A builder of storage systems supplies steel stockholders and fabricators who keep bars, tubes and profiles in a honeycomb rack. They need an automatic stacker crane that runs along the rack's face, fetches loaded cassettes and hands them over at a station, with nobody in the aisle. It carries two cassettes, so that one trip can bring one and return another. The hall is dry, dusty and unheated.

About ten cranes a year are built in a plain steelwork shop and put together on site. It is a middle-priced product: cost matters, but a stopped crane blocks the whole store.

Cassettes lie at right angles to the aisle. Each is 7.2 m long and 650 mm high when loaded, and slides on two runners 56 mm wide at 560 mm centres, with friction up to 0.25. Near each end, two crossbars leave a 60 mm window between them, 30 to 120 mm above the runners' feet.

| Need | Target or limit |
|---|---|
| Load | two cassettes, each 3,000 kg of goods and 400 kg tare |
| Rack, on one side | 13 levels at 765 mm, the lowest 860 mm above the floor; 20 columns at 785 mm; all served |
| Station | one column pitch past column 20, for either cassette place |
| Speeds | travel 2 m/s, lift 0.3 m/s, cassette transfer 0.5 m/s |
| Height | 12.5 m at most |
| Aisle, rack face to far edge | 10 m at most |
| Length along the aisle | 5.2 m at most, doors shut |
| Mass with its floor track | 21 t at most |
| Supply | 400 V three-phase, 200 A; 90 kW continuous |
| Safety | EN 528; the load is caught if the lifting gear fails; lifts 125% load |
| Shop limits | sawn pieces 6 m, cut plate 4 m |

**Design reasoning**

Two loaded cassettes weigh 6.8 t. Sliding one takes 3,400 × 9.81 × 0.25 = 8.3 kN. The lifting platform comes to 3.7 t and the whole crane to about 17 t, so 24 t moves along the aisle.

**A tower that cassettes can pass through**

A cassette leaves lengthwise, so nothing may stand at its ends. Two masts at its mid-length would leave both ends free. But when the cassette's centre passes the deck's end, 3.9 m out, up to 33 kN × 3.9 m = 130 kN m would fall on the mast guides. I choose four posts, 6,500 by 3,120 mm between centres, with the platform hung near its corners.

The tracks overhang the posts and sweep both narrow faces at every level, so only the wide faces can have crosses. Along the rails the tower is an open frame, stiffened by 300 mm square posts with 8 mm walls and by the short head beams. That is its main weakness, and it sets the buffers.

The platform is 745 mm deep and sinks between the base beams, which leaves 115 mm of floor clearance at the lowest level. At the top level a load clears the lowest plate above it by 85 mm.

**Reaching 8.24 m with a 7.44 m stroke**

The cassette must move 8.24 m from its place on the deck to its compartment. A telescopic fork would have to carry 3.4 t over that reach; sliding only has to overcome friction. Each lane therefore has a carriage on two chains, but it can run only 7,440 mm between its buffers. One finger would be 800 mm short. I fit two, 750 mm either side of the carriage's middle and pointing opposite ways. The first pushes until the carriage reaches the rack end. The shaft turns a quarter, the carriage runs back 1,500 mm, and the other finger rises into the same window.

A 5.5 kW bevel gearmotor gives 820 N m. On a sprocket radius of 81.4 mm that is 10 kN, against 8.3 kN needed. Each 20B chain breaks at 95 kN. The fingers balance each other, so a 10 N m gearmotor through 2:1 gears is enough to turn them. They are of 450 HB wear steel, and the cassettes slide on acetal strips.

The lanes stand 1,000 mm apart. At the rack's 785 mm only 49 mm would remain between the shaft ends, too little for working on the bearings. The price is that only one lane lines up with a column at a time.

**Lifting**

Platform and load weigh 10.5 t, or 103 kN. Two ropes with one fall each would carry 51 kN apiece, and a 16 mm rope that breaks at 179 kN would have a factor of only 3.5. I give each rope four falls. With a cassette at the deck's end the loaded side carries about 19 kN a fall, a factor of 9. This costs 14 sheaves.

The 45 kW planetary gearmotor gives 6,900 N m on a 200 mm rope radius: 34.5 kN × 4 falls × 0.92 = 127 kN. The brake needs 206 N m and has 630. The drum's two-start groove keeps at least four dead turns. Because the drum is 1.8 m long, the ropes' side angle reaches almost 4 degrees at the bottom, just within the usual limit of 4.

Each rope supports both the near and the far side, so the ropes can't keep the deck level under one loaded lane. That moment is 33.4 kN × 0.5 m = 16.7 kN m. Rollers 1 m apart in channels on the two far posts take it, at 8.3 kN each.

The sheave arms twist the long head beams by up to about 17 kN m an end. With one web the flanges would see 17,000,000 × 10 / 205,000 = 830 MPa in plain torsion; two 6 mm webs close the section and bring it to 45 MPa.

Four 40 kN safety gears grip separate lift rails, tripped together by either of two governors. With a full load they slow the fall at (160 − 103) / 10.5 = 5.4 m/s². An empty platform stops far harder, about 33 m/s².

**Travel and the hard stop**

Accelerating 24 t at 0.5 m/s² takes 12 kN, plus about 1 kN of rolling drag. Two 15 kW gearmotors give 2 × 1,440 / 0.2 = 14.4 kN. Each 400 mm wheel carries about 59 kN on average, on two bearings rated at 243 kN. Side rollers steer on the rack-side rail only, so the gauge can float.

The brakes give 11.5 kN and stop the crane from 2 m/s in about 4.4 m; slow-down flags start 5 m before the buffers. At 1.4 m/s the crane holds 23.5 kJ, and two 600 mm buffers take 24 kJ. That is tight, and it relies on the slow-down having worked. It holds up to 24.5 t with the load, so the first crane must be weighed, and get stronger buffers if it is heavier. At their 24 kN limit, with the load at the top, the tipping moment is about 48 kN × 6.7 m = 320 kN m, against 235 kN × 2.05 m = 480 kN m from the weight, so under a steady push the wheels stay down. A sudden push can double that moment, so the tower's swing may lift them briefly; this must be worked out before release, then tested.

**Making, wiring and erecting**

At ten a year I avoid special tooling. Structural plates are laser-cut S355, most long members are sawn hollow sections or channels, and both are welded. Posts, long beams and tracks are butt-welded from halves to suit the shop. Bearing seats and threads are finished after welding, where heat would spoil them. Axles and sprocket shafts are turned, with ground seats. Only the sheaves, 140 a year, repay a casting pattern; they are ductile iron. The drum is bolted from finished turned pieces, so no weld can distort its groove or seats.

Motors, bearings, chains, buffers, safety gears and electrics are bought. Power comes from an enclosed conductor rail. A hanging loop feeds the platform, and an energy chain in each lane feeds the finger motor.

On site the rails and end carriages go down first, then the base beams and hoist. The near posts follow, then the platform, and the far posts are lowered over its rollers. Crosses, head beams and cabinet come next, then the rail claws and end stops, with ropes and cables last. For service, a wheel rolls out through the bolted front of its box.

**Check against the brief**

- Load: met on drive force and rope strength; the welded frame isn't shown yet: its worst sections must be calculated, then it is to be tested under load.
- Levels: met, all 13, with the deck at 860 to 10,040 mm. Columns: met, all 20, though only one lane reaches them all; the other reaches columns 3 to 20. On 20 m of track, column 1 would lie 1.12 m beyond buffer contact for the better lane, and the final limit takes another 0.2 m. The track is therefore 21.4 m long between its run-outs, which leaves 80 mm before the final limit. This costs about 0.1 t and 1.4 m of floor; another 1 m would serve every column from both lanes.
- Station: met from both lanes, at least 0.43 m before the final limit.
- Speeds: met by the gear ratios, at 2.0, 0.3 and 0.5 m/s.
- Height 11.17 of 12.5 m, aisle 9.15 of 10 m with a finger carriage at its far stop, length 4.68 of 5.2 m: met.
- Mass: my first estimate was 16.4 t with rails; the pieces add up to about 19.0 t of the 21 t allowed. Met, but 16% over that estimate.
- Supply: met. Travel and lift at their ratings draw 560 V × 146 A = 82 kW of the 90, and only for part of each trip; short peaks reach 560 V × 195 A = 109 kW, about 158 A of the 200 A at 400 V.
- 125% load: 12.2 t is 120 kN, within 127 kN, and the drive may give 156 kN briefly. Met on paper, to be proved on site.
- EN 528 and the fall arrest: to be tested, including the harsh empty stop, for which the frame's strength must first be calculated. The standard also needs a check clause by clause, with the fence that the building must provide.
- Shop limits: met; the longest cut plate is 3.98 m and the longest sawn piece 5.6 m.
- Dusty, unheated hall: not shown. Bearings are sealed and fans filtered, but the conductor rail is only IP23 and the cabinet has no heater; the buyer must name the dust and the lowest temperature, and a heater and a better-sealed rail must be fitted if these call for them.
- Cost: not costed; this is due before release.

Two weak spots remain, and a joint that relies on careful work. I estimate up to 314 MPa in the short head beams after a buffer blow with the load at the top, close to the 355 MPa yield. Bolt holes take 44 of the flange's 160 mm, which may lift the stress there past yield, so it must be worked out before release, and the flanges thickened if it is too high; then this must be tested. The same blow twists the joints between base beams and end carriages by about 80 kN m. With painted faces (friction about 0.2) their eight M20 bolts would hold only 50 kN m. Those faces are therefore blasted and kept free of paint (friction 0.5), and the bolts, grade 8.8, are tightened to 137 kN each: 8 × 137 × 0.5 × 0.229 m = 125 kN m, at the price of masking in the paint shop and controlled tightening on site. And an empty crane braking hard needs a wheel friction of about 0.16, so the rails must stay free of oil; the operating manual must say so, and have them wiped clean at every service.

design.py (build123d, millimetres) builds the pieces and their assembly, and ends with product, the parts list, where each made piece names the folder of its shop programs. Part 1 of 5:

FILE: design.py
"""Four-post stacker crane of a honeycomb store for long goods: two cassettes of 3 t, 13 levels.

X runs across the aisle with the rack at -X, Y along the rails, Z up. Near is -Y, far is +Y.
"""
import math
from collections import defaultdict

from build123d import *


X, Y, Z = Vector(1, 0, 0), Vector(0, 1, 0), Vector(0, 0, 1)
SIDES = (-1, 1)
LIGHT, RIB, MEDIUM, HEAVY = 10, 15, 20, 25  # plate thicknesses
CLEAR = {5: 5.5, 6: 6.6, 8: 9, 10: 11, 12: 13.5, 14: 16, 16: 18, 20: 22}  # clearance holes
PITCH = {5: 0.8, 6: 1, 8: 1.25, 10: 1.5, 12: 1.75, 14: 2, 16: 2, 20: 2.5}
HEXAGON = {6: (10, 4, 5.2), 10: (16, 6.4, 8.4), 12: (18, 7.5, 10.8), 14: (21, 8.8, 12.8), 16: (24, 10, 14.8),
           20: (30, 12.5, 18), 24: (36, 15, 21.5), 30: (46, 18.7, 25.6)}  # across flats, head, nut
KEYS = {50: (14, 9, 5.5), 60: (18, 11, 7), 80: (22, 14, 9)}  # DIN 6885 by shaft: width, height, depth
SLIP = 0.03  # comes off a shaft that slides into its bore
DOWEL, DOWEL_L = 16, 45
SENSOR, SENSOR_PROUD = 18, 13  # barrel sensors M18 x 1
GLAND = 25  # cable glands M25 x 1.5

# Aisle: crane rail A55 to DIN 536
RAIL_X, RAIL_START, RAIL_L = 4080, -7500, 10700
RAIL_JOINT, RAIL_END = RAIL_START + RAIL_L, RAIL_START + 2 * RAIL_L
RUN_OUT = 400  # a rail runs on under its buffer's rod, and carries the wheel through the whole stroke
RAIL_H, RAIL_HEAD, RAIL_HEAD_H, RAIL_WEB, RAIL_FOOT, RAIL_TOE, RAIL_ROOT = 65, 55, 25, 31, 150, 9, 17.5
CLIP_U, CLIP_H, CLIP_L, CLIP_PITCH = (60, 100, 122), 18, 50, 850  # nose, anchor and heel, from the rail's middle
STOP_POST, STOP_H, STOP_BASE = 120, 240, (240, 300)
RAM_STROKE = 600  # of the travel buffers: long, since the tower has no braces along the rails
RAM_Z, RAM_FLANGE, RAM_BODY, RAM_ROD, RAM_CAP = 165, (90, 150, 15), (80, RAM_STROKE + 130), 50, 30
RAM_FOOT = (60, 50)  # width, and distance from the cylinder's mouth
RAM_BOLTS, RAM_OVER = [(a * 25, b * 58) for a in SIDES for b in SIDES], 60  # the cap stands so far before the run-out
RAM_L = RAM_BODY[1] + RAM_STROKE + RAM_CAP
CONDUCTOR_X, CONDUCTOR_Z, CONDUCTOR_W, CONDUCTOR_H, CONDUCTOR_SLOT = -4400, 150, 56, 70, 10  # slot down, under the stored cassettes
HANGER_PITCH, COLLECTOR_Y, COLLECTOR_Z, COLLECTOR_U, COLLECTOR_BOLTS = 2000, 1100, 110, -65, 60
FLAG, FLAG_U = (40, 40, 3), {-1: -155, 1: -205}  # section; the lines of the slow-down and of the final sensor
SLOW_ZONE, FINAL_ZONE = 5000, 200  # before the travel buffers
LIFT_FLAG, LIFT_FLAG_L, LIFT_TRIPS = 100, 250, {-1: -150, 1: 10}  # past an end level: slow-down on the left, final on the right
TARGET = (120, 620)  # for the rangefinders
BUFFER_D, BUFFER_H = 100, 60

# Tower
POST_X, POST_Y, POST, POST_WALL = 3250, 1560, 300, 8
POST_HALF = 4950  # posts, beams, braces and tracks are butt-welded from halves and dressed
INNER_X, INNER_Y, OUTER_Y = POST_X - POST / 2, POST_Y - POST / 2, POST_Y + POST / 2
BEAM_H, BEAM_Z, BEAM_HALF = 450, 585, 3930
BEAM_TOP, BEAM_BOTTOM = BEAM_Z + BEAM_H / 2, BEAM_Z - BEAM_H / 2
POST_Z = BEAM_TOP + 2 * HEAVY
POST_TOP = POST_Z + 2 * POST_HALF
FOOT, SEAT, SEAT_RIB_X, RIB_DROP = 250, 270, 115, 425  # from the post's axis; ribs under the beam's top
FOOT_BOLTS = [(s * x, y) for s in SIDES for x, y in ((205, -105), (205, -15), (205, 205), (60, 205))]
FOOT_DOWELS = [(s * 205, 130) for s in SIDES]
GUIDE_W, GUIDE_T, GUIDE_WALL, GUIDE_BACK, GUIDE_Z, GUIDE_L = 55, 120, 14, 3266, 90, 5250  # mast channels of the far posts
TEE, BLADE, TEE_L = (90, 75, 10), (16, 42), 5000  # lift rail T90/B to ISO 7465: foot, height, web
BLADE_X, BLADE_TIP, TEE_Z, TEE_SET = 3335, 1290, 280, 5  # slots let a rail be set 5 either way
STOOL, STOOL_BOLTS, STOOLS = (INNER_Y - BLADE_TIP - TEE[1], 25), [(s * 27, 0) for s in SIDES], range(125, TEE_L, 950)
TIE_BAR, TIE_BAR_Z, TIE_BAR_X = (180, 30), range(1500, 10500, 1250), (-3200, -2500)  # for cable ties
BRACE, BRACE_WALL, BRACE_RISE, CROSS_Z = 80, 3, 4700, (3250, 8270)
BRACE_Y = OUTER_Y - BRACE / 2
BRACE_ANGLE = math.degrees(math.atan2(BRACE_RISE, 2 * INNER_X))
BRACE_MITRE = 90 - 2 * BRACE_ANGLE
BRACE_START, LUG_SPAN, LUG_W, BRACE_BOLTS = 280, (110, 450), 100, (150, 220)  # from the node on the post
BRACE_L = math.hypot(INNER_X, BRACE_RISE / 2) - BRACE_START
MITRED_L = BRACE_L - BRACE / 2 / math.cos(math.radians(BRACE_MITRE))

# End carriages; U runs from the rail toward the middle of the crane
WHEEL_D, WHEEL_W, WHEEL_BORE, WHEEL_Y = 400, 100, 90, 2050
WHEEL_Z = RAIL_H + WHEEL_D / 2
WHEEL_GRIP = 0.09  # the axle's oversize in the wheel
CARRIAGE_W, CARRIAGE_Z, CARRIAGE_LOW, CARRIAGE_HIGH = 200, 215, 505, 650  # the web's edges
STEP_Y, WEB_END, TOP_END = 680, 1990, 2150
STIFFENER_W, TALL_STIFFENERS = (CARRIAGE_W - RIB) / 2, (1430, 1690)
BOX_L, BOX_W, BOX_Z, BOX_TOP, CHEEK_U = 480, 300, 140, 500, 95
BOX_BACK, BOX_FRONT = WHEEL_Y - BOX_L / 2 - MEDIUM, WHEEL_Y + BOX_L / 2 + MEDIUM
JOINT_W = 450
BEAM_WINDOW, POST_WINDOW = (220, 350), 200  # lighten the plates inside a base beam and a post
JOINT_BOLTS = [(s * 188, z) for s in SIDES for z in (-180, -60, 60, 180)]
JOINT_DOWELS = [(s * 188, 0) for s in SIDES]
SHELF_Z, SHELF_L = 70, 160  # side roller shelf
SIDE_ROLLER_Y = 100  # behind the wheel box
FRONT_BOLT_Z, AXLE_SLOT = (330, 460), 86  # a wheel box opens at the front, where its wheel rolls out
FRONT_BOLTS = [(s * (CHEEK_U - HEAVY / 2), z) for s in SIDES for z in FRONT_BOLT_Z]
CLAW_BOLTS = [(s * 55, 250) for s in SIDES]
BIG_BEARING = (80, 140, 40)  # sealed spherical roller bearing
JOURNAL = BIG_BEARING[0] + 0.04  # its seat, p6
CAP_D, CAP_T, CAP_SPIGOT, CAP_REACH, CAP_SEAT, CAP_PCD = 230, 20, 170, 33, 5, 202
CAP_BOLTS = [(a * CAP_PCD / math.sqrt(8), b * CAP_PCD / math.sqrt(8)) for a in SIDES for b in SIDES]
SEAL = (80, 100, 10)
END_PLAY = 0.5  # behind each bearing, so that a welded box can't preload them
AXLE_END = CHEEK_U + CAP_SEAT
AXLE_SHOULDER = AXLE_END - BIG_BEARING[2]
GEARCASE_U, GEARCASE_W, AXLE_D, AXLE_KEY, TRAVEL_MOTOR_Z = 160, 210, 60, 140, 250
HOLLOW_END, HOLLOW_GAP = 15, 5  # end wall of a hollow shaft and the gap behind it
AXLE_TIP = GEARCASE_U + GEARCASE_W - HOLLOW_END - HOLLOW_GAP
END_THREAD = 35  # depth of M20 in a shaft's end
TORQUE_PIN, TORQUE_PIN_L, TORQUE_ARM = 60, 120, 190
TORQUE_BUSH = TORQUE_PIN + 1  # room for a pin that is welded and painted
FINDER_BOLTS, FINDER_Y = [(s * 45, 0) for s in SIDES], 2230

# Track rollers NUKR 72, and NUKR 90 in the mast channels
ROLLER_D, ROLLER_W, ROLLER_STUD, ROLLER_PLAY = 72, 30, 24, 1
ROLLER_OFF = ROLLER_D / 2 + ROLLER_PLAY
MAST_ROLLER_D, MAST_ROLLER_W, MAST_STUD, MAST_THREAD = 90, 37, 30, 32
MAST_WASHER, MAST_WASHER_T = (33, 56), 8  # DIN 7989: takes up the stud's plain shank behind the plate

# Head frame and reeving
HEAD_Z, HEAD_W, HEAD_H, HEAD_HALF, HEAD_COPE = POST_TOP + HEAVY, 280, 270, 3380, 3230
HEAD_TOP = HEAD_Z + HEAD_H
FLANGE, HEAD_WEB, HEAD_WEB_FACE = LIGHT, 6, 63  # two webs close the beam against twist
HEAD_SEAT_X = INNER_X + LIGHT / 2  # a diaphragm and two stiffeners stand over the post's inner wall
HEAD_BOLTS = [(HEAD_SEAT_X + a * 35, b * 95) for a in SIDES for b in SIDES]  # close beside the stiffeners and webs
TIE_X, TIE_W, TIE_H, TIE_L = 3320, 160, 145, 3560
TIE_BOLTS = [(a * 48, POST_Y + b * (POST / 2 + 35)) for a in SIDES for b in SIDES]  # close beside the post's walls
TIE_STIFFENERS = [POST_Y + b * (POST / 2 - 10) for b in SIDES]
ROPE, SHEAVE_D, SHEAVE_RIM, SHEAVE_W, GROOVE_R, FALLS = 16, 400, 432, 60, 8.5, 4
SHEAVE_R = SHEAVE_D / 2
SHEAVE_RECESS, SHEAVE_OFF = (70, 172, 22), 45  # radii and depth; from its plate to the rope
SHEAVE_BEARING, SHEAVE_CLIP = (60, 95, 46), (98.5, 3, 3.15)  # clip: groove, thickness, groove width
SHEAVE_SEAT = SHEAVE_BEARING[1] - 0.04  # P7, since the outer ring turns
SHEAVE_PIN, PIN_HEAD, KEEPER_D = SHEAVE_BEARING[0], 72, 80
PIN_END = 1 - SHEAVE_OFF - HEAVY
HOIST_X, HOIST_Y, HOIST_Z, ROPE_SPREAD = 555, -1720, 1220, 63
ROPE_Y, ROPE_Z = HOIST_Y - SHEAVE_R, HEAD_TOP + HEAVY + SHEAVE_OFF
FALL_IN, FALL_OUT, FALL_Y = 2500, 2900, 1250
HIGH_SHEAVE_Z, LOW_SHEAVE_Z, DECK_SHEAVE_Z = ROPE_Z - SHEAVE_R, 10780, 5795
FACE_W, FACE_Z, FACE_RIBS = 1110, (10550, 11170), (-480, 0, 480)
GUARD_OFF, GUARD_L, GUARD_W = SHEAVE_RIM / 2 + 4, 300, 90
HANGER_X, HANGER_Z = (2050, 2800), 10400
HANGER_Y, TENSIONER_Y = POST_Y - HEAD_W / 2 - RIB, INNER_Y - RIB  # their inner faces
ANCHOR_Z, ANCHOR_W, ANCHOR_ROD, ANCHOR_SET = 10800, 110, 24, 100  # a rod takes up or lets out 100 of rope to level the deck
LOAD_CELL, SOCKET_W, SOCKET_L = (25, 70, 35), 42, 260
SOCKET_Z = ANCHOR_Z - HEAVY - ANCHOR_SET
GOVERNOR_X, GOVERNOR_Y, GOVERNOR_Z, TENSIONER_Z, GOVERNOR_R = 2250, 1230, 10560, 470, 100
GOVERNOR_ROPE, GOVERNOR_BOLTS = 6, [(s * 125, 0) for s in SIDES]
IO_SIZE, IO_BOLTS, HEAD_IO = (150, 120, 70), [(0, s * 70) for s in SIDES], (2700, 10510)

# Hoist
DRUM_HALF, DRUM_OD, DRUM_ID, DRUM_PITCH = 900, 396, 350, 18  # the drum is bolted up from finished pieces
DRUM_GROOVE = (6, 8.5, 70)  # depth, floor, angle: three tangents to the rope, since the lathe cuts no round helix
DRUM_SEAT, DRUM_PIN, DRUM_PIN_L, DRUM_PIN_R, PIN_TURN = 354, 8, 30, 184.5, 90  # spigots centre them and pins line up the grooves
DISC_D, DISC_T, DISC_SPIGOT, STUB_D, STUB_FLANGE = 460, 30, 10, 100, 220
TIE_ROD_R, TIE_ROD_L, STUB_PCD = 145, 1920, 175
PEDESTAL_X = 1100  # from the drum's middle to a pedestal's outer face
STUB_END = PEDESTAL_X + CAP_SEAT - DRUM_HALF - DISC_T
STUB_TIP, HOIST_KEY = 335, 110
PAD_SIZE, PEDESTAL_BOLTS = (260, 480), [(a * 85, b * 190) for a in SIDES for b in SIDES]
PAD_TOP = BEAM_TOP + HEAVY
PEDESTAL_H = HOIST_Z - PAD_TOP - MEDIUM
REDUCER_X, REDUCER_D, REDUCER_L, REDUCER_NOSE, MOTOR_D, MOTOR_L, BRAKE_L = -850, 520, 520, 80, 490, 700, 220
COUPLING_D, COUPLING_L, COUPLING_X, COUPLING_HUB, COUPLING_SCREW = 200, 250, -715, 130, 100
BED_Y, BED_BOLTS = 150, [(a * 210, b * 90) for a in SIDES for b in SIDES]
ROPE_OFF = 3 * DRUM_PITCH
ROPE_SLOT, SLOT_TURN = (140, 22), 120  # where a rope slants out through the disc
ROPE_END_R, ROPE_END, CLAMP_TURN = 185, (-80, 115), 180  # its tail lies along a chord of the disc's face
CLAMP, CLAMP_GROOVE, CLAMP_PLACES, CLAMP_BOLTS = (65, 35, 27), 7, (-50, 0, 50), [(s * 20, 0) for s in SIDES]
ENCODER_D, ENCODER_L = 58, 50

DECK, LANE_Y = 6215, 500
GIRDER, GIRDER_Y, GIRDER_Z, FRAME_HALF = (150, 300, 6), 1005, 5720, 3180
SIDE_BEAM, SIDE_Y, SIDE_Z = (80, 180, 4), 1320, 6110
CROSS_BEAM, CROSS_X, CROSS_L = (200, 100, 8), 2850, 2700
GIRDER_BOTTOM, GIRDER_TOP = GIRDER_Z - GIRDER[1] / 2, GIRDER_Z + GIRDER[1] / 2
SIDE_BOTTOM, SIDE_INNER = SIDE_Z - SIDE_BEAM[1] / 2, SIDE_Y - SIDE_BEAM[0] / 2
BEARERS, BEARER_T, BEARER_Z, DECK_IO_Z = (-3050, -1800, -600, 600, 1800, 3050), 10, 5610, 5750
BEARER_WINDOWS = ((130, 350, 5680, 5800), (650, 860, 5680, 5800), (860, 1150, 5970, 6055))  # from and to, in y and z
TRACK, TRACK_HALF, TRACK_Y, STRIP_T = (90, 60, 8), 3900, 310, 15
TRACK_TOP = DECK - STRIP_T
TRACK_BOTTOM, RUNNER_Y = TRACK_TOP - TRACK[0], TRACK_Y - TRACK[1] / 2
TRACK_RIB = (850, 10, 6)  # length, depth at its tip, thickness
LANE_GUIDE, FLARE, FLARE_R, RUNNER_PLAY = (6, 60), (150, 15), 15, 2  # thickness, height; length, degrees
LANE_GUIDE_TOP = DECK + 20  # 10 under the feet of a cassette's stanchions
STRIP_HOLES, STRIP_SINK = range(-1800, 1801, 400), 3  # close enough that a warm strip can't buckle
GUIDE_Y, GUIDE_FACE = INNER_Y - GUIDE_T / 2, FRAME_HALF + HEAVY
GUIDE_EDGE, GUIDE_ROLLERS, THRUST_Y = INNER_Y - 10, (5610, 6610), BLADE_TIP - 6
GUIDE_TOP = {-1: SIDE_Z + SIDE_BEAM[1] / 2, 1: GUIDE_ROLLERS[1] + MAST_ROLLER_D / 2}
THRUST_ROLLER, LIMIT_AT = (BLADE_X + BLADE[0] / 2 + ROLLER_OFF, 6120), (3240, 6040)
SAFETY_Z, SAFETY_H, SAFETY_W, SAFETY_Y = 5835, 200, 120, (1110, 1250, 1325)  # flange's edge, back and mouth
SAFETY_BOLTS = [(y, z) for y in (1140, 1210) for z in (-25, 75)]
BRACKET, BRACKET_L, BRACKET_X, BRACKET_OFF = 150, 180, 1400, 40  # buffer brackets
TOP_BUFFER_X = GUIDE_FACE - BUFFER_D / 2
LOOP_X, LOOP_Y, LOOP_Z, LOOP_BOTTOM = (-3450, -3500, -3550), (1370, 1155), (5200, 5660), 2850  # post, platform
LIFT_FINDER = (1170, 6130)

# Trip linkage: either governor rope lifts a link and turns the trip shaft, whose end levers turn the bars of all four safety gears
TRIP_TUBE, TRIP_Y, TRIP_Z, TRIP_TURN, TRIP_LEVERS = (40, 3), 1130, 5700, 20, (2100, 3265)
TRIP_ARM, TRIP_BACK, TRIP_EDGE = GOVERNOR_Y - TRIP_Y, TRIP_Y - GIRDER_Y - GIRDER[0] / 2, 12
TRIP_BUSH, TRIP_BUSH_FLANGE, TRIP_BORE, TRIP_PIN = (40.2, 44, 12), (52, 2), 40.5, 8
TRIP_LUGS = (700, TRIP_LEVERS[0] - MEDIUM / 2 - END_PLAY - TRIP_BUSH_FLANGE[1])  # their outer faces
LINK_L, LINK_W, LINK_PIN, LINK_EYE = 450, 36, (10, 12), 12
GEAR_BAR, GEAR_BAR_Z, GEAR_BAR_END, CAM_Y, CAM_REACH, CAM_NOSE = (25, 25, 2.5), 5765, 1270, 1215, 65, 15

# Pullers: roller chain 20B-1 to ISO 606, flanged bearing units UCF210
CHAIN_PITCH, CHAIN_ROLLER, CHAIN_INNER, CHAIN_W, CHAIN_H = 31.75, 19.05, 18.6, 43, 26.4
TEETH, TOOTH_W, SPROCKET_L, SPROCKET_HUB, SPROCKET_BORE, CHAIN_RUN = 16, 18.5, 100, 100, 60, 240
SPROCKET_R, SPROCKET_SCREW = CHAIN_PITCH / 2 / math.sin(math.pi / TEETH), (TOOTH_W + SPROCKET_L) / 2
SHAFT_X, SHAFT_Z, SHAFT_D, CHAIN_Y = CHAIN_RUN * CHAIN_PITCH / 2, 5990, 50, 160
SHAFT_SHOULDER, SHAFT_STEP, SHAFT_END, SPROCKET_KEY, PULL_KEY = CHAIN_Y - TOOTH_W / 2, 260, 368, 90, 125
UNIT_SIDE, UNIT_FLANGE, UNIT_BOLTS = 143, 18, [(a * 55.5, b * 55.5) for a in SIDES for b in SIDES]
PULL_CASE_Y, PULL_CASE_W, PULL_MOTOR_Z = 475, 180, 20
SHAFT_TIP = PULL_CASE_Y + PULL_CASE_W / 2 - HOLLOW_END  # its bolt clamps the hollow shaft's end wall on it
JACK_X, JACK_OFF, JACK_L, TAKE_UP = 3720, 14, 100, (-5, 55)  # enough for a new chain's tolerance and a pair of links
CHAIN_GUIDE, CHAIN_GUIDE_Z, RETURN_GUIDE_Z, LANE_RUN = (15, 25), 6036, 5873, 3650
LANE_TRAY, LANE_TRAY_Z, LANE_TRAY_L = (50, 60, 3), 5790, 3850  # the trough of an energy chain
ENERGY_END, ENERGY_SCREWS, ENERGY_X, FEED_X, FEED_D = (60, 40, 25), [(0, s * 13) for s in SIDES], 60, 110, 30
ENERGY_SINK_D, ENERGY_GRIP = 10, 19  # the counterbores of its end brackets, and what they leave under a head
TOW_ARM, TOW_ARM_L, TOW_X, TOW_BACK, TOW_SCREWS = (150, 80, 5), 30, -10, -60, (-33, -47)
STOP_BOLTS, STOP_HEEL, PHOTOCELL_AT = (6085, 6155), (40, 60), (340, 6160)
PULL_BUFFER, PULL_BUFFER_AT, PULL_LIMIT_AT = (50, 50, 10, 14), (220, 6130), (3520, 6088)  # diameter, height, stud, its length
STOP_X = TRACK_HALF + PULL_BUFFER[1]
SENSOR_SHELF, SENSOR_SHELF_Z, GAP_SENSOR_Y, BAY_SENSOR_AT, TOE_IN = 50, 6185, 275, (385, 6290), 20
PULLER_X, PULLER_L, PULLER_Y, PULLER_Z, PULLER_AXLES = 3080, 360, 248, 6090, 125
PULLER_ROLLER_Z = TRACK_BOTTOM + TRACK[2] + ROLLER_D / 2
PULLER_INNER, PULLER_FLOOR, LINK_BOLTS = PULLER_Y - HEAVY, PULLER_Z + LIGHT, 34
PULLER_REACH = TRACK_HALF - PULLER_L / 2
CATCH_Z, FINGER_X, FINGER_T, FINGER_L, FINGER_W, FINGER_HUB, FINGER_PIN = 6160, 750, 40, 125, 50, 90, 12
BUSH, BUSH_FLANGE, NOSE_D, NOSE_WALL, CATCH_PLAY = (50, 60, 50), (75, 5), 80, 12, 0.5
NOSE_L = FINGER_X - FINGER_T / 2 - CATCH_PLAY - BUSH_FLANGE[1] - PULLER_L / 2
MODULE, WHEEL_TEETH, PINION_TEETH, BACKLASH, GEAR_X, GEAR_W = 3, 36, 18, 0.2, -160, 25
GEAR_HUB, GEAR_PIN, PINION_HUB = (70, 25), 10, (32, 15)
PINION_Y = MODULE * (WHEEL_TEETH + PINION_TEETH) / 2
CATCH_MOTOR_X, CATCH_MOTOR, CATCH_SHAFT, CATCH_PILOT, CATCH_LEAD_X = -107, (56, 200), 12, 24, 25
CATCH_SCREWS = [(a * 16, b * 16) for a in SIDES for b in SIDES]
MOTOR_ANGLE, MOTOR_ANGLE_L, MOTOR_FEET = (50, 90, 6), 60, [(30, s * 18) for s in SIDES]

# Cabinet
CABINET_W, CABINET_H, CABINET_Y, CABINET_Z = 1300, 2100, 1750, BEAM_TOP + MEDIUM
CABINET_D, SKIN, PANEL, LIP = 480, 2, 5, 40
CABINET_FRONT, WALL_H = CABINET_Y + CABINET_D, CABINET_H - 2 * PANEL
CABINET_BOLTS = [(s * 520, y) for s in SIDES for y in (1900, 2150)]
CONSOLE_X = 600
MULLION, DOOR_X, DOOR_T, DOOR_H, DOOR_GAP = (160, 30), (70, 625), 20, 2050, 2
CABINET_MIDDLE, DOORWAY, DOOR_SWING = CABINET_Z + CABINET_H / 2, sum(DOOR_X) / 2, 153
HINGE_D, HINGE_L, HINGE_Z, LOCK_X, PANEL_HOLE, STOP_BUTTON_Z = 16, 100, 750, 115, 22.3, 1500
MOUNT_W, MOUNT_H, MOUNT_Z, MOUNT_D = 1200, 1500, 2100, 35
MOUNT_Y = CABINET_Y + 2 * SKIN + MOUNT_D
ENTRY_Y, ENTRY_PITCH, ENTRY_ROW, ENTRY_WINDOW = 1960, 35, 22, (90, 290)
SHELF_WINDOW = (ENTRY_WINDOW[0] + 20, ENTRY_WINDOW[1])  # clears the bend of the supply cable
ENTRY_SCREWS = [(0, s * 160) for s in SIDES]
FANS, FAN_D, FAN_SIDE, FAN_SCREWS = [(s * 270, 2020) for s in SIDES], 280, 320, [(s * 148, s * 148) for s in SIDES]
ANTENNA_AT, ANTENNA_STUD, SWITCH_Y, SWITCH_SHAFT = (560, 2100), 16, 70, (10, 20)  # shaft: diameter, depth in the switch
DOOR_BLOCK, DOOR_BLOCK_X = (DOOR_T, RIB, 60), 560
TRAY, TRAY_Z, TRAY_X = (400, 60, 3), 660, (620, 2600)
CROSS_TRAY, CROSS_TRAY_L = (150, 50, 3), 2600
EARTH_BOSS, EARTH_Z, EARTH_BACK = 8, 1300, 90  # earth studs: boss, height, and distance from the hinge
EAR = 10  # from a device's case to its screws
DEVICES = {  # width, height, depth and places (x, z) on the mounting plate
    "Main isolator": (100, 170, 110, [(-530, 1500)]),
    "Hoist inverter": (240, 520, 230, [(-330, 1680)]),
    "Pull inverter": (90, 300, 200, [(40, 1570), (150, 1570)]),
    "Travel inverter": (160, 420, 220, [(-110, 1630), (300, 1630)]),
    "Safety PLC": (170, 150, 130, [(490, 1500)]),
    "Contactor": (80, 130, 150, [(-530, 2120), (-530, 2500)]),
    "Line filter": (130, 380, 160, [(-350, 2440)]),
    "Regenerative supply": (300, 520, 230, [(-80, 2440)]),
    "DC fuse block": (200, 200, 190, [(190, 2560)]),
    "Earth bar": (60, 200, 30, [(-530, 1800)]),
    "Control breaker": (45, 100, 100, [(400, 2120)]),
    "Control supply": (110, 130, 130, [(300, 2120)]),
    "Wireless client": (60, 130, 100, [(490, 2120)]),
}
ENTRIES = {  # cables through the cabinet's floor: diameter, row, place in the row
    "supply": (36, -1, 0), "hoist motor": (26, -1, 1), "hoist brake": (9, -1, 2), "hoist encoder": (9, -1, 3),
    "near limit": (6, -1, 4), "far limit": (6, -1, 5), "left encoder": (9, -1, 6), "left finder": (6, -1, 7),
    "head bus": (9, 1, 0), "deck bus": (14, 1, 1), "pull near": (16, 1, 2), "pull far": (16, 1, 3),
    "right finder": (6, 1, 4), "left motor": (18, 1, 5), "right encoder": (9, 1, 6), "right motor": (18, 1, 7),
}

# The store that the crane works on
RACK_X, RACK_Y, RACK_H, BAY, LEVEL_0, LEVEL = -7950, -5720, 11030, 785, 860, 765
RACK_ROWS = (3250, 2250, 1080, 80, -1090, -2090, -3250)
UPRIGHT, TRANSOM, RACK_TIE, DIAGONAL = 80, 60, 50, 30
RACK_PAD, RACK_LIP = 10, 20
CASSETTE_L, CASSETTE_H, CROSSBAR, WINDOW, CASSETTE_X = 7200, 120, 40, 60, 290
STANCHIONS, STANCHION_H = range(-2700, 2701, 1080), 630
TUBE_D, TUBE_WALL, TUBE_L, TUBES_WIDE, TUBES_HIGH = 75, 4.5, 6800, 8, 7
STOCK = (  # layers of tube in each compartment, top level first; a dash is a free place
    "77777777777777777777",
    "70777077777777077777",
    "7777707-225777707277",
    "77207777777777270227",
    "77255527777207772720",
    "72000757777777777227",
    "77077027777777700000",
    "72757007777777025707",
    "27752757507772777777",
    "27275757770775775777",
    "27777057777727072777",
    "75707757277707777777",
    "77555227727777225777",
)
LEVELS, COLUMNS = len(STOCK), len(STOCK[0])
FREE_COLUMN, FREE_LEVEL = 7, 10
OVERRUN = 40  # of the lift, past the end levels to the buffers
LIFT_RANGE = (LEVEL_0 - DECK - OVERRUN, LEVEL_0 + (LEVELS - 1) * LEVEL - DECK + OVERRUN)
BUFFER_Y = BOX_FRONT + MEDIUM + RAM_OVER
TRAVEL_RANGE = (RAIL_START + BUFFER_Y, RAIL_END - BUFFER_Y)
PULL_RANGE = (-PULLER_REACH - PULLER_X, PULLER_REACH - PULLER_X)
UP = (Align.CENTER, Align.CENTER, Align.MIN)
DOWN = (Align.CENTER, Align.CENTER, Align.MAX)


# ---------------------------------------------------------------- features that many pieces share

def polar(r, degrees):
    return r * math.cos(math.radians(degrees)), r * math.sin(math.radians(degrees))


def span(x0, x1, y0, y1):
    return [(x0, y0), (x1, y0), (x1, y1), (x0, y1)]


def centred(w, h):
    return span(-w / 2, w / 2, -h / 2, h / 2)


def symmetric(half):
    """An outline from its right half."""
    return [*half, *[(-x, y) for x, y in reversed(half)]]


def plate(outline, thick, *holes, windows=()):
    """A profile-cut plate about z = 0. holes: (diameter, places); windows: outlines, with rounded corners."""
    with BuildPart() as part:
        with BuildSketch():
            Polygon(*outline, align=None)
            for d, spots in holes:
                with Locations(*spots):
                    Circle(d / 2, mode=Mode.SUBTRACT)
        extrude(amount=thick / 2, both=True)
        for window in windows:
            with BuildSketch() as cut:
                Polygon(*window, align=None)
                fillet(cut.vertices(), 10)
            extrude(amount=thick, both=True, mode=Mode.SUBTRACT)
    return part.part


def box_section(w, h, wall, length):
    """A hollow section along z, about z = 0."""
    with BuildPart() as part:
        with BuildSketch():
            RectangleRounded(w, h, 2 * wall)
            RectangleRounded(w - 2 * wall, h - 2 * wall, wall, mode=Mode.SUBTRACT)
        extrude(amount=length / 2, both=True)
    return part.part


def channel(w, h, wall, length):
    """A channel along z, about z = 0, its back on y = 0."""
    return plate(symmetric([(w / 2, 0), (w / 2, h), (w / 2 - wall, h), (w / 2 - wall, wall)]), length)


def angle(w, h, wall, length):
    return plate([(0, 0), (w, 0), (w, wall), (wall, wall), (wall, h), (0, h)], length)


def turned(profile):
    """A body of revolution about z from its (radius, z) outline."""
    with BuildPart() as part:
        with BuildSketch(Plane.XZ):
            Polygon(*profile, align=None)
        revolve(axis=Axis.Z)
    return part.part


def stepped(start, *steps, lead=1):
    """The outside of a shaft from z = start through (diameter, to z), with a lead-in at every outer corner."""
    points, sizes = [], [0, *(d for d, _ in steps), 0]
    for k, (d, end) in enumerate(steps):
        points += [(d / 2 - lead, start), (d / 2, start + lead)] if d > sizes[k] + 2 * lead else [(d / 2, start)]
        points += [(d / 2, end - lead), (d / 2 - lead, end)] if d > sizes[k + 2] + 2 * lead else [(d / 2, end)]
        start = end
    return points


def shaft(outside, keyways=(), tapped=0):
    """A turned shaft. keyways: (shaft size, z, length, side of x); tapped: the end that has M20."""
    with BuildPart() as part:
        add(turned([(0, outside[0][1]), *outside, (0, outside[-1][1])]))
        for d, z, length, side in keyways:
            width, _, depth = KEYS[d]
            with BuildSketch(Plane((side * (d / 2 - depth), 0, z), x_dir=Z, z_dir=X * side)):
                SlotOverall(length, width)
            extrude(amount=depth, mode=Mode.SUBTRACT)
        if tapped:
            with Locations((0, 0, outside[-1 if tapped > 0 else 0][1])):
                Cylinder(20 / 2, 2 * END_THREAD, mode=Mode.SUBTRACT)
                Cylinder((20 - PITCH[20]) / 2, 2 * (END_THREAD + 3 * PITCH[20]), mode=Mode.SUBTRACT)
    return part.part


def ring(bore, outside, z0, z1):
    return turned(span(bore / 2, outside / 2, z0, z1))


def block(x0, x1, y0, y1, z0, z1):
    return Solid.make_box(x1 - x0, y1 - y0, z1 - z0, Plane((x0, y0, z0)))


def folded(w, depth, thick, length, *holes):
    """Sheet with both long edges folded up; its outer face lies on z = 0 and the folds run along y."""
    with BuildPart() as part:
        with BuildSketch(Plane.XZ) as section:
            Polygon(*symmetric([(w / 2, 0), (w / 2, depth), (w / 2 - thick, depth), (w / 2 - thick, thick)]), align=None)
            fillet(section.vertices().group_by(Axis.Y)[1], thick)
            fillet(section.vertices().group_by(Axis.Y)[0], 2 * thick)
        extrude(amount=length / 2, both=True)
        for d, spots in holes:
            with Locations(*spots):
                Cylinder(d / 2, 3 * thick, mode=Mode.SUBTRACT)
    return part.part


def spur_gear(teeth, hub, bore):
    """Involute teeth of 20 degrees, a tooth on +x, and a hub above them."""
    pitch_r, pressure = MODULE * teeth / 2, math.radians(20)
    base, root, tip = pitch_r * math.cos(pressure), pitch_r - 1.25 * MODULE, pitch_r + MODULE
    foot = max(base, root)

    def half_tooth(r):
        roll = math.acos(base / r)
        return math.degrees((math.pi * MODULE / 2 - BACKLASH) / (2 * pitch_r) + math.tan(pressure) - pressure - math.tan(roll) + roll)

    radii = [foot + (tip - foot) * k / 4 for k in range(5)]
    with BuildPart() as part:
        with BuildSketch():
            with BuildLine():
                for k in range(teeth):
                    turn, step = 360 * k / teeth, 360 / teeth
                    for s in SIDES:
                        Spline(*[polar(r, turn + s * half_tooth(r)) for r in radii])
                        if foot > root:
                            Line(polar(root, turn + s * half_tooth(foot)), polar(foot, turn + s * half_tooth(foot)))
                    CenterArc((0, 0), tip, turn - half_tooth(tip), 2 * half_tooth(tip))
                    CenterArc((0, 0), root, turn + half_tooth(foot), step - 2 * half_tooth(foot))
            make_face()
        extrude(amount=GEAR_W)
        Cylinder(hub[0] / 2, GEAR_W + hub[1], align=UP)
        Cylinder(bore / 2, GEAR_W + hub[1], align=UP, mode=Mode.SUBTRACT)
        chamfer(part.edges().filter_by(GeomType.CIRCLE).filter_by(lambda e: abs(e.radius - bore / 2) < 0.01), 0.5)
    return part.part


# ---------------------------------------------------------------- aisle

def make_stop_base():  # anchored with four M20
    return plate(centred(*STOP_BASE), MEDIUM, (CLEAR[20], centred(STOP_BASE[0] - 66, STOP_BASE[1] - 80)))


def make_stop_post():
    with BuildPart() as part:
        add(box_section(STOP_POST, STOP_POST, LIGHT, STOP_H))
        with Locations(*[Location((x, STOP_POST / 2, RAM_Z + z - MEDIUM - STOP_H / 2), (90, 0, 0)) for x, z in RAM_BOLTS]):
            Cylinder(12 / 2, 2 * LIGHT, mode=Mode.SUBTRACT)
    return part.part


def make_laser_target():
    return plate(span(-TARGET[0] / 2, TARGET[0] / 2, 0, TARGET[1]), LIGHT)


def floor_flag(zone, anchors):
    """Lies under its sensor from the start of a zone to the end of the buffer's stroke."""
    length = zone + RAM_STROKE
    with BuildPart() as part:
        add(channel(*FLAG, length))
        with Locations(*[Location((0, FLAG[1] / 2, length * ((k + 0.5) / anchors - 0.5)), (0, 90, 0)) for k in range(anchors)]):
            Cylinder(CLEAR[6] / 2, FLAG[0], mode=Mode.SUBTRACT)
    return part.part


def make_limit_flag():
    return floor_flag(FINAL_ZONE, 2)


def make_slowing_flag():
    return floor_flag(SLOW_ZONE, 5)


# ---------------------------------------------------------------- end carriages

def make_carriage_web():
    over_box = BOX_TOP + MEDIUM
    return plate(symmetric([(BOX_BACK, CARRIAGE_Z), (BOX_BACK, over_box), (WEB_END, over_box), (WEB_END, CARRIAGE_HIGH),
                            (STEP_Y, CARRIAGE_HIGH), (STEP_Y, CARRIAGE_LOW)]), RIB)


def make_carriage_sole():
    return plate(centred(CARRIAGE_W, 2 * BOX_BACK), RIB, (10, [(COLLECTOR_U, COLLECTOR_Y + s * COLLECTOR_BOLTS) for s in SIDES]))


def make_carriage_low_flange():
    return plate(centred(CARRIAGE_W, 2 * STEP_Y), RIB)


def make_carriage_high_flange():
    return plate(span(-CARRIAGE_W / 2, CARRIAGE_W / 2, STEP_Y - RIB, TOP_END), RIB)


def make_step_plate():
    return plate(span(-CARRIAGE_W / 2, CARRIAGE_W / 2, 0, CARRIAGE_HIGH - CARRIAGE_LOW - RIB), RIB)


def make_short_stiffener():
    return plate([(15, 0), (STIFFENER_W, 0), *span(0, STIFFENER_W, 0, CARRIAGE_LOW - CARRIAGE_Z)[2:], (0, 15)], RIB)


def make_tall_stiffener():
    return plate([(15, 0), (STIFFENER_W, 0), *span(0, STIFFENER_W, 0, CARRIAGE_HIGH - CARRIAGE_Z)[2:], (0, 15)], RIB)


def make_joint_plate():
    return plate(span(-JOINT_W / 2, JOINT_W / 2, CARRIAGE_Z - RIB - BEAM_Z, BEAM_H / 2), HEAVY, (20, JOINT_BOLTS), (DOWEL, JOINT_DOWELS))


def make_wheel_cheek(bore=CAP_SPIGOT):
    with BuildPart() as part:
        add(plate(span(-BOX_L / 2, BOX_L / 2, BOX_Z - WHEEL_Z, BOX_TOP - WHEEL_Z), HEAVY, (bore, [(0, 0)]), (12, CAP_BOLTS)))
        add(block(0, BOX_L, -AXLE_SLOT / 2, AXLE_SLOT / 2, -HEAVY, HEAVY), mode=Mode.SUBTRACT)
        with Locations(*[Location((BOX_L / 2, z - WHEEL_Z, 0), (0, 90, 0)) for z in FRONT_BOLT_Z]):
            Cylinder(12 / 2, 2 * 24, mode=Mode.SUBTRACT)
            Cylinder((12 - PITCH[12]) / 2, 2 * 29, mode=Mode.SUBTRACT)
    return part.part


def make_wheel_box_back():
    return plate(span(-CHEEK_U, CHEEK_U, SHELF_Z, BOX_TOP), MEDIUM)


def make_wheel_box_front():
    return plate(span(-BOX_W / 2, BOX_W / 2, BOX_Z, BOX_TOP), MEDIUM, (16, CLAW_BOLTS), (CLEAR[12], FRONT_BOLTS))


def make_wheel_box_top():
    return plate(centred(BOX_W, BOX_FRONT - BOX_BACK), MEDIUM, (6, [(x, FINDER_Y - WHEEL_Y) for x, _ in FINDER_BOLTS]))


def make_roller_shelf():
    edge, wide, ear = CHEEK_U + 10, 25, FLAG_U[1] - 25
    outline = [(-edge, 0), (edge, 0), (edge, SHELF_L), (-edge, SHELF_L), (ear, SIDE_ROLLER_Y + wide), (ear, SIDE_ROLLER_Y - wide)]
    return plate(outline, HEAVY, (SENSOR, [(u, SIDE_ROLLER_Y) for u in FLAG_U.values()]),
                 (ROLLER_STUD, [(s * (RAIL_HEAD / 2 + ROLLER_OFF), SIDE_ROLLER_Y) for s in SIDES]))


def make_rail_claw():
    """Sweeps the rail, hooks under its head inside the rail clips, and meets the buffer."""
    head, neck, under = RAIL_HEAD / 2 + 6, RAIL_WEB / 2 + 5, RAIL_H - RAIL_HEAD_H - 3
    return plate(symmetric([(head, RAIL_H + 3), (head, under), (neck, under), (neck, 21), (CLIP_U[0] - 10, 21), (CLIP_U[0], 42), (90, 70), (90, 285)]),
                 MEDIUM, (CLEAR[16], CLAW_BOLTS))


def make_torque_pin():
    with BuildPart() as part:
        Cylinder(TORQUE_PIN / 2, TORQUE_PIN_L, align=UP)
    return part.part


WHEEL_OUTSIDE = stepped(-WHEEL_W / 2, (WHEEL_D, WHEEL_W / 2), lead=3)
WHEEL_INSIDE = [(WHEEL_BORE / 2 + 1, -WHEEL_W / 2), (WHEEL_BORE / 2, 1 - WHEEL_W / 2),
                (WHEEL_BORE / 2, WHEEL_W / 2 - 1), (WHEEL_BORE / 2 + 1, WHEEL_W / 2)]


def make_wheel():
    return turned(WHEEL_OUTSIDE + WHEEL_INSIDE[::-1])


AXLE_STEPS = ((JOURNAL, -AXLE_SHOULDER), (WHEEL_BORE + WHEEL_GRIP, WHEEL_W / 2), (98, AXLE_SHOULDER), (JOURNAL, AXLE_END))
IDLE_AXLE = stepped(-AXLE_END, *AXLE_STEPS)
DRIVE_AXLE = stepped(-AXLE_END, *AXLE_STEPS, (SEAL[0] - SLIP, GEARCASE_U), (AXLE_D - SLIP, AXLE_TIP))
AXLE_KEYWAYS = [(AXLE_D, (GEARCASE_U + AXLE_TIP) / 2, AXLE_KEY, 1)]


def make_idle_axle():
    return shaft(IDLE_AXLE)


def make_drive_axle():
    return shaft(DRIVE_AXLE, AXLE_KEYWAYS, tapped=1)


CAP_OUTSIDE = stepped(-CAP_REACH, (CAP_SPIGOT - 2 * SLIP, 0), (CAP_D, CAP_T))
CAP_BORE = [(BIG_BEARING[1] / 2 + 1, -CAP_REACH), (BIG_BEARING[1] / 2, 1 - CAP_REACH), (BIG_BEARING[1] / 2, CAP_SEAT + END_PLAY),
            (63, CAP_SEAT + END_PLAY), (63, CAP_T - SEAL[2])]
SEAL_BORE = [(SEAL[1] / 2, CAP_T - SEAL[2]), (SEAL[1] / 2, CAP_T - 1), (SEAL[1] / 2 + 1, CAP_T)]


def make_bearing_cap():
    """Carries a bearing of a wheel or of the drum; a lip seal or a sealing plug closes it."""
    with BuildPart() as part:
        add(turned(CAP_OUTSIDE + (CAP_BORE + SEAL_BORE)[::-1]))
        with Locations(*CAP_BOLTS):
            Cylinder(CLEAR[12] / 2, CAP_T, align=UP, mode=Mode.SUBTRACT)
    return part.part


# ---------------------------------------------------------------- base beams, posts and braces

def make_base_beam_half():
    return box_section(BEAM_H, POST, POST_WALL, BEAM_HALF)


def make_beam_end_plate():
    return plate(span(-JOINT_W / 2, JOINT_W / 2, -BEAM_H / 2 - 20, BEAM_H / 2), HEAVY, (CLEAR[20], JOINT_BOLTS), (DOWEL, JOINT_DOWELS),
                 windows=[centred(*BEAM_WINDOW)])


def make_post_seat():
    end = BEAM_HALF - POST_X - 20
    return plate([(-SEAT, -POST / 2), (end, -POST / 2), (end, POST / 2), (SEAT, SEAT), (-SEAT, SEAT)], HEAVY,
                 (20, FOOT_BOLTS), (DOWEL, FOOT_DOWELS), (POST_WINDOW, [(0, 0)]))


def make_seat_rib():
    return plate([(0, 0), (0, -RIB_DROP), (35, -RIB_DROP), (SEAT - POST / 2 - 5, 0)], RIB)


def make_post_foot():
    return plate(span(-FOOT, FOOT, -POST / 2, FOOT), HEAVY, (CLEAR[20], FOOT_BOLTS), (DOWEL, FOOT_DOWELS), (POST_WINDOW, [(0, 0)]))


def make_post_half():
    return box_section(POST, POST, POST_WALL, POST_HALF)


def make_post_cap():
    bolts = [(x - POST_X, y) for x, y in HEAD_BOLTS] + [(TIE_X + x - POST_X, y - POST_Y) for x, y in TIE_BOLTS]
    return plate(span(-260, 170, -220, 390), HEAVY, (20, bolts))


def make_guide_rail():
    """On the far posts only, so that the gauge is free. The rollers bear on either flange and keep the deck level under one loaded lane."""
    return channel(GUIDE_T, GUIDE_W, GUIDE_WALL, GUIDE_L)


def make_rail_stool():  # tapped in line after welding; a lift rail is shimmed plumb on it
    with BuildPart() as part:
        Box(*STOOL, TEE[0])
        with Locations(*[Location((STOOL[0] / 2, 0, z), (0, 90, 0)) for z, _ in STOOL_BOLTS]):
            Cylinder(12 / 2, 2 * 24, mode=Mode.SUBTRACT)
            Cylinder((12 - PITCH[12]) / 2, 2 * 29, mode=Mode.SUBTRACT)
    return part.part


def make_cable_tie_bar():
    length, depth = TIE_BAR
    return plate(span(-length / 2, length / 2, 0, depth), LIGHT, (10, [(x, depth / 2) for x in range(-60, 61, 40)]))


def make_lift_flag():
    return plate(span(0, LIFT_FLAG, -LIFT_FLAG_L / 2, LIFT_FLAG_L / 2), MEDIUM)


def make_buffer_bracket():
    with BuildPart() as part:
        add(angle(BRACKET, BRACKET, MEDIUM, BRACKET_L))
        with Locations(*[Location((INNER_Y - SIDE_Y, 0, k * BRACKET_OFF), (90, 0, 0)) for k in (-1, 0, 1)]):
            Cylinder(16 / 2, 2 * MEDIUM, mode=Mode.SUBTRACT)
    return part.part


def make_brace_gusset():
    way, across = Vector(*polar(1, BRACE_ANGLE)), Vector(*polar(LUG_W / 2 + 5, BRACE_ANGLE + 90))
    low, high = (way * (BRACE_START - 20) + across * s for s in SIDES)
    return plate([(0, 0), (100, 0), (low.X, low.Y), (high.X, high.Y), (0, high.Y)], RIB,
                 (CLEAR[20], [polar(s, BRACE_ANGLE) for s in BRACE_BOLTS]))


def make_brace_lug():
    return plate(span(*LUG_SPAN, -LUG_W / 2, LUG_W / 2), LIGHT, (CLEAR[20], [(s, 0) for s in BRACE_BOLTS]))


def make_through_brace():
    return box_section(BRACE, BRACE, BRACE_WALL, BRACE_L)


def make_mitred_brace():
    """From its square end at z = 0 to the side of the through brace."""
    with BuildPart() as part:
        with Locations((0, 0, BRACE_L / 2)):
            add(box_section(BRACE, BRACE, BRACE_WALL, BRACE_L))
        rise, lean = polar(1, BRACE_MITRE)
        split(bisect_by=Plane((0, 0, MITRED_L), z_dir=(-lean, 0, rise)), keep=Keep.BOTTOM)
    return part.part


# ---------------------------------------------------------------- head frame and sheaves

def make_head_bottom_flange():
    return plate(span(0, HEAD_COPE, -HEAD_W / 2, HEAD_W / 2), FLANGE, (CLEAR[20], HEAD_BOLTS))


def make_head_top_flange():
    """The scallop clears the keeper of a flat sheave."""
    return plate(span(0, HEAD_HALF, -HEAD_W / 2, HEAD_W / 2), FLANGE, (KEEPER_D + 20, [(FALL_IN - SHEAVE_R, -HOIST_Y - POST_Y)]))


def make_head_web():
    high, cope = HEAD_H - 2 * FLANGE, TIE_H - FLANGE + 5
    return plate([(0, 0), (HEAD_COPE, 0), (HEAD_COPE, cope), (HEAD_HALF, cope), (HEAD_HALF, high), (0, high)], HEAD_WEB)


def stiffener(outstand, high):
    """Stands on a web between two flanges; its corners clear their welds."""
    wide, half = outstand - 5, high / 2 - FLANGE
    return plate([(10, -half), (wide, -half), (wide, half), (10, half), (0, half - 10), (0, 10 - half)], LIGHT)


def make_head_stiffener():
    return stiffener(HEAD_W / 2 - HEAD_WEB_FACE, HEAD_H)


def make_head_diaphragm():  # keeps the beam's box square where the ropes' twist passes into the post
    return plate(centred(2 * (HEAD_WEB_FACE - HEAD_WEB), HEAD_H - 2 * FLANGE), LIGHT)


def make_tie_bottom_flange():
    return plate(centred(TIE_W, TIE_L), FLANGE, (CLEAR[20], [(x, s * y) for x, y in TIE_BOLTS for s in SIDES]))


def make_tie_top_flange():
    return plate(centred(TIE_W, TIE_L), FLANGE)


def make_tie_web():
    return plate(centred(TIE_L, TIE_H - 2 * FLANGE), HEAD_WEB)


def make_tie_stiffener():
    return stiffener((TIE_W - HEAD_WEB) / 2, TIE_H)


PIN_CLAMPS = [polar(75, turn) for turn in (90, 210, 330)]  # hold a plate down while its pin seat is bored
PIN_SEAT = ((SHEAVE_PIN, [(0, 0)]), (CLEAR[6], PIN_CLAMPS))
FACE_PINS = [(s * (ROPE_SPREAD + SHEAVE_R), 0) for s in SIDES]
FACE_CLAMPS = [(pin + x, y) for pin, _ in FACE_PINS for x, y in PIN_CLAMPS]


def make_face_plate():
    return plate(span(-FACE_W / 2, FACE_W / 2, *(z - HIGH_SHEAVE_Z for z in FACE_Z)), HEAVY,
                 (SHEAVE_PIN, FACE_PINS), (CLEAR[6], FACE_CLAMPS))


def make_face_rib():
    return plate(span(HEAD_WEB_FACE, -ROPE_Y - SHEAVE_OFF - HEAVY - POST_Y, FLANGE, HEAD_H - FLANGE), MEDIUM)


def make_flat_sheave_plate():
    return plate(span(-300, 300, -280, GUARD_OFF + 25), HEAVY, *PIN_SEAT)


def sheave_arm(z):
    """Reaches from a sheave at height z in between the flanges of a head beam."""
    web = POST_Y - HEAD_WEB_FACE - FALL_Y + SHEAVE_R
    low, high, edge = HEAD_Z + FLANGE - z, HEAD_TOP - FLANGE - z, web - HEAD_W / 2 + HEAD_WEB_FACE - 15
    return plate([(-190, -90), (-90, -190), (90, -190), (130, -310), (GUARD_OFF + 25, -310), (edge, low), (web, low), (web, high),
                  (edge, high), (200, 200), (-90, 200), (-190, 100)], HEAVY, *PIN_SEAT)


def make_high_sheave_arm():
    return sheave_arm(HIGH_SHEAVE_Z)


def make_low_sheave_arm():
    return sheave_arm(LOW_SHEAVE_Z)


def make_rope_guard():
    return plate(span(-GUARD_L / 2, GUARD_L / 2, 0, GUARD_W), LIGHT)


def make_anchor_hanger():
    """x from the rope's dead end, y from the plate's lower edge."""
    return plate(span(*(x - FALL_IN for x in HANGER_X), 0, HEAD_TOP - HANGER_Z), RIB,
                 (12, [(GOVERNOR_X + x - FALL_IN, GOVERNOR_Z - HANGER_Z) for x, _ in GOVERNOR_BOLTS]),
                 (6, [(HEAD_IO[0] - FALL_IN, HEAD_IO[1] + y - HANGER_Z) for _, y in IO_BOLTS]))


def make_hanger_rib():
    reach, drop = HEAD_W / 2 + HEAD_WEB_FACE, HEAD_Z - HANGER_Z - 50
    return plate([(0, 0), (0, -drop), (20, -drop), (reach, -20), (reach, 0)], LIGHT)


def make_anchor_lug():
    """Leads a rope's pull into both flanges of the head beam."""
    back, top = FALL_Y - HANGER_Y, HEAD_TOP - ANCHOR_Z
    return plate([(back, -HEAVY - 10), (ANCHOR_W / 2, -HEAVY - 10), (ANCHOR_W / 2, 10), (back + 25, top), (back, top)], LIGHT)


def make_anchor_shelf():
    return plate(span(-ANCHOR_W / 2, ANCHOR_W / 2, FALL_Y - HANGER_Y, ANCHOR_W / 2), HEAVY, (ANCHOR_ROD + 2, [(0, 0)]))

GROOVE_CENTRE, GROOVE_FLANK = SHEAVE_R - ROPE / 2 + GROOVE_R, 22.5  # radius; degrees from the sheave's plane
CLIP_GROOVE = (SHEAVE_BEARING[2] / 2, SHEAVE_BEARING[2] / 2 + SHEAVE_CLIP[2])
SHEAVE_OUTSIDE = stepped(-SHEAVE_W / 2, (SHEAVE_RIM, SHEAVE_W / 2), lead=3)
SHEAVE_INSIDE = [(43, -SHEAVE_W / 2), (43, -SHEAVE_BEARING[2] / 2), (SHEAVE_SEAT / 2, -SHEAVE_BEARING[2] / 2),
                 (SHEAVE_SEAT / 2, SHEAVE_W / 2 - 1), (SHEAVE_SEAT / 2 + 1, SHEAVE_W / 2)]


def sheave_recesses():
    """The cast hollows either side of the web, in section."""
    hub, rim, sunk = SHEAVE_RECESS
    web, draft = SHEAVE_W / 2 - sunk, 2 * sunk * math.tan(math.radians(10))
    with BuildSketch() as section:
        Polygon((hub, web), (rim, web), (rim + draft, web + 2 * sunk), (hub - draft, web + 2 * sunk), align=None)
        fillet(section.vertices().group_by(Axis.Y)[0], 10)
        mirror(about=Plane.XZ)
    return section.sketch


def make_sheave():
    wide, deep = polar(GROOVE_R, GROOVE_FLANK)
    mouth = wide + (SHEAVE_RIM / 2 - GROOVE_CENTRE + deep) * math.tan(math.radians(GROOVE_FLANK))
    with BuildPart() as part:
        with BuildSketch(Plane.XZ):
            Polygon(*SHEAVE_OUTSIDE, *SHEAVE_INSIDE[::-1], align=None)
            with Locations((GROOVE_CENTRE, 0)):
                Circle(GROOVE_R, mode=Mode.SUBTRACT)
            Polygon((GROOVE_CENTRE - deep, -wide), (SHEAVE_RIM / 2, -mouth), (SHEAVE_RIM / 2, mouth), (GROOVE_CENTRE - deep, wide),
                    align=None, mode=Mode.SUBTRACT)
            Polygon(*span(0, SHEAVE_CLIP[0] / 2, *CLIP_GROOVE), align=None, mode=Mode.SUBTRACT)
            add(sheave_recesses(), mode=Mode.SUBTRACT)
        revolve(axis=Axis.Z)
    return part.part


PIN_OUTSIDE = stepped(PIN_END, (SHEAVE_PIN - SLIP, SHEAVE_BEARING[2] / 2), (PIN_HEAD, SHEAVE_BEARING[2] / 2 + LIGHT))


def make_sheave_pin():
    return shaft(PIN_OUTSIDE, tapped=-1)


SPACER_BORE, SPACER_L = SHEAVE_PIN + 0.5, SHEAVE_OFF - SHEAVE_BEARING[2] / 2


def make_sheave_spacer():
    return ring(SPACER_BORE, PIN_HEAD, 0, SPACER_L)


def make_pin_keeper():
    return ring(CLEAR[20], KEEPER_D, -LIGHT / 2, LIGHT / 2)


def make_tensioner_pad():
    return plate(centred(300, 140), RIB, (12, GOVERNOR_BOLTS))


# ---------------------------------------------------------------- hoist

def on_circle(r, count, start=0):
    return [polar(r, start + 360 * k / count) for k in range(count)]


DRUM_PINS, TIE_RODS, STUB_BOLTS = on_circle(DRUM_PIN_R, 2, PIN_TURN), on_circle(TIE_ROD_R, 6, PIN_TURN), on_circle(STUB_PCD / 2, 8)
SEAT_DEPTH, PIN_HOLE = DISC_SPIGOT + END_PLAY, DRUM_PIN_L / 2 + 1
SHELL_SEAT = [(DRUM_SEAT / 2 + 1, 0), (DRUM_SEAT / 2, 1), (DRUM_SEAT / 2, SEAT_DEPTH), (DRUM_ID / 2, SEAT_DEPTH)]
SHELL_TOP_SEAT = [(r, DRUM_HALF - z) for r, z in reversed(SHELL_SEAT)]


def make_drum_shell():
    """Half of the drum, with a two-start groove for the two ropes."""
    depth, floor, flanks = DRUM_GROOVE
    root, over, point = DRUM_OD / 2 - depth, DRUM_OD / 2 + 0.3, PIN_HOLE + 0.3 * DRUM_PIN
    mouth = floor / 2 + (over - root) * math.tan(math.radians(flanks / 2))
    with BuildPart() as groove:
        with BuildLine() as path:
            Helix(2 * DRUM_PITCH, 2 * DRUM_PITCH, DRUM_OD / 2)
        with BuildSketch(Plane.XZ):
            Polygon((root, -floor / 2), (over, -mouth), (over, mouth), (root, floor / 2), align=None)
        sweep(path=path.line, is_frenet=True)
    with BuildPart() as part:
        add(turned([(DRUM_OD / 2, DRUM_HALF), (DRUM_OD / 2, 0), *SHELL_SEAT, *SHELL_TOP_SEAT]))
        with Locations(*[(x, y, z) for x, y in DRUM_PINS for z in (0, DRUM_HALF)]):
            add(turned([(0, -point), (DRUM_PIN / 2, -PIN_HOLE), (DRUM_PIN / 2, PIN_HOLE), (0, point)]), mode=Mode.SUBTRACT)
        with Locations(*[(0, 0, k * DRUM_PITCH) for k in range(-2, DRUM_HALF // DRUM_PITCH + 1)]):
            add(groove.part, mode=Mode.SUBTRACT)
    return part.part


SPIGOT_D, RING_BORE = DRUM_SEAT - 0.1, 320
RING_OUTSIDE = stepped(-DISC_SPIGOT, (SPIGOT_D, DISC_SPIGOT))


def make_drum_ring():  # centres one shell on the other
    return turned([*RING_OUTSIDE, (RING_BORE / 2, DISC_SPIGOT), (RING_BORE / 2, -DISC_SPIGOT)])


DISC_OUTSIDE = stepped(-DISC_SPIGOT, (SPIGOT_D, 0), (DISC_D, DISC_T))
DISC_INSIDE = [(STUB_D / 2, -DISC_SPIGOT), (STUB_D / 2, DISC_T - 1), (STUB_D / 2 + 1, DISC_T)]
ROPE_TURNS = {1: 180, -1: 0}
TAILS = {s: Rot(0, 0, CLAMP_TURN + turn) * Pos(ROPE_END_R, 0, DISC_T) for s, turn in ROPE_TURNS.items()}


def make_drum_disc():
    with BuildPart() as part:
        add(turned(DISC_OUTSIDE + DISC_INSIDE[::-1]))
        with BuildSketch():
            with PolarLocations(DRUM_OD / 2, 2, SLOT_TURN):
                SlotOverall(*ROPE_SLOT, rotation=90)
        extrude(amount=DISC_T, mode=Mode.SUBTRACT)
        for d, spots in ((DRUM_PIN, DRUM_PINS), (CLEAR[20], TIE_RODS), (20, STUB_BOLTS)):
            with Locations(*spots):
                Hole(d / 2)
        with Locations(*[tail * Pos(x, y) for tail in TAILS.values() for y in CLAMP_PLACES for x, _ in CLAMP_BOLTS]):
            Hole(12 / 2, 18)
            Hole((12 - PITCH[12]) / 2, 23)
    return part.part


def make_rope_clamp():
    """Two bolts draw its groove down across a rope's tail; it stands clear of the disc."""
    with BuildPart() as part:
        Box(*CLAMP, align=UP)
        with Locations((0, 0, CLAMP_GROOVE - ROPE / 2)):
            Cylinder(ROPE / 2, CLAMP[1], rotation=(90, 0, 0), mode=Mode.SUBTRACT)
        with Locations(*CLAMP_BOLTS):
            Hole(CLEAR[12] / 2)
    return part.part


STUB_STEPS = ((STUB_D - SLIP, 0), (STUB_FLANGE, HEAVY), (118, HEAVY + 20), (98, STUB_END - BIG_BEARING[2]), (JOURNAL, STUB_END))
IDLE_STUB = stepped(-2 * DISC_SPIGOT, *STUB_STEPS)
DRIVE_STUB = stepped(-2 * DISC_SPIGOT, *STUB_STEPS, (SEAL[0] - SLIP, STUB_TIP))
STUB_KEYWAYS = [(SEAL[0], STUB_TIP - HOIST_KEY / 2 - 5, HOIST_KEY, s) for s in SIDES]


def drum_stub(outside, keyways=()):
    """A journal in one piece with its flange."""
    with BuildPart() as part:
        add(shaft(outside, keyways))
        with Locations(*STUB_BOLTS):
            Hole(CLEAR[20] / 2)
    return part.part


def make_drum_idle_stub():
    return drum_stub(IDLE_STUB)


def make_drum_drive_stub():
    return drum_stub(DRIVE_STUB, STUB_KEYWAYS)


def make_pedestal_pad():
    return plate(centred(*PAD_SIZE), HEAVY, (20, PEDESTAL_BOLTS))


def make_pad_gusset():
    return plate([(0, 0), (0, -RIB_DROP), (25, -RIB_DROP), (220, -20), (220, 0)], MEDIUM)


def make_pedestal_foot():
    return plate(centred(*PAD_SIZE), MEDIUM, (CLEAR[20], PEDESTAL_BOLTS))


def make_pedestal_upright():
    crown = CAP_D / 2 + 25
    with BuildPart() as part:
        with BuildSketch():
            Circle(crown)
            Polygon(*symmetric([(PAD_SIZE[1] / 2 - 20, -PEDESTAL_H), polar(crown, 10)]), align=None)
            Circle(CAP_SPIGOT / 2, mode=Mode.SUBTRACT)
            with Locations(*CAP_BOLTS):
                Circle(12 / 2, mode=Mode.SUBTRACT)
        extrude(amount=HEAVY / 2, both=True)
    return part.part


def make_pedestal_rib():
    high = PEDESTAL_H - CAP_D / 2 - 15
    return plate([(0, 0), (105, 0), (105, 20), (20, high), (0, high)], RIB)


def make_hoist_bed():
    return plate(centred(REDUCER_L, 250), HEAVY, (20, BED_BOLTS))


# ---------------------------------------------------------------- platform

def make_girder_half():
    return box_section(*GIRDER, FRAME_HALF)
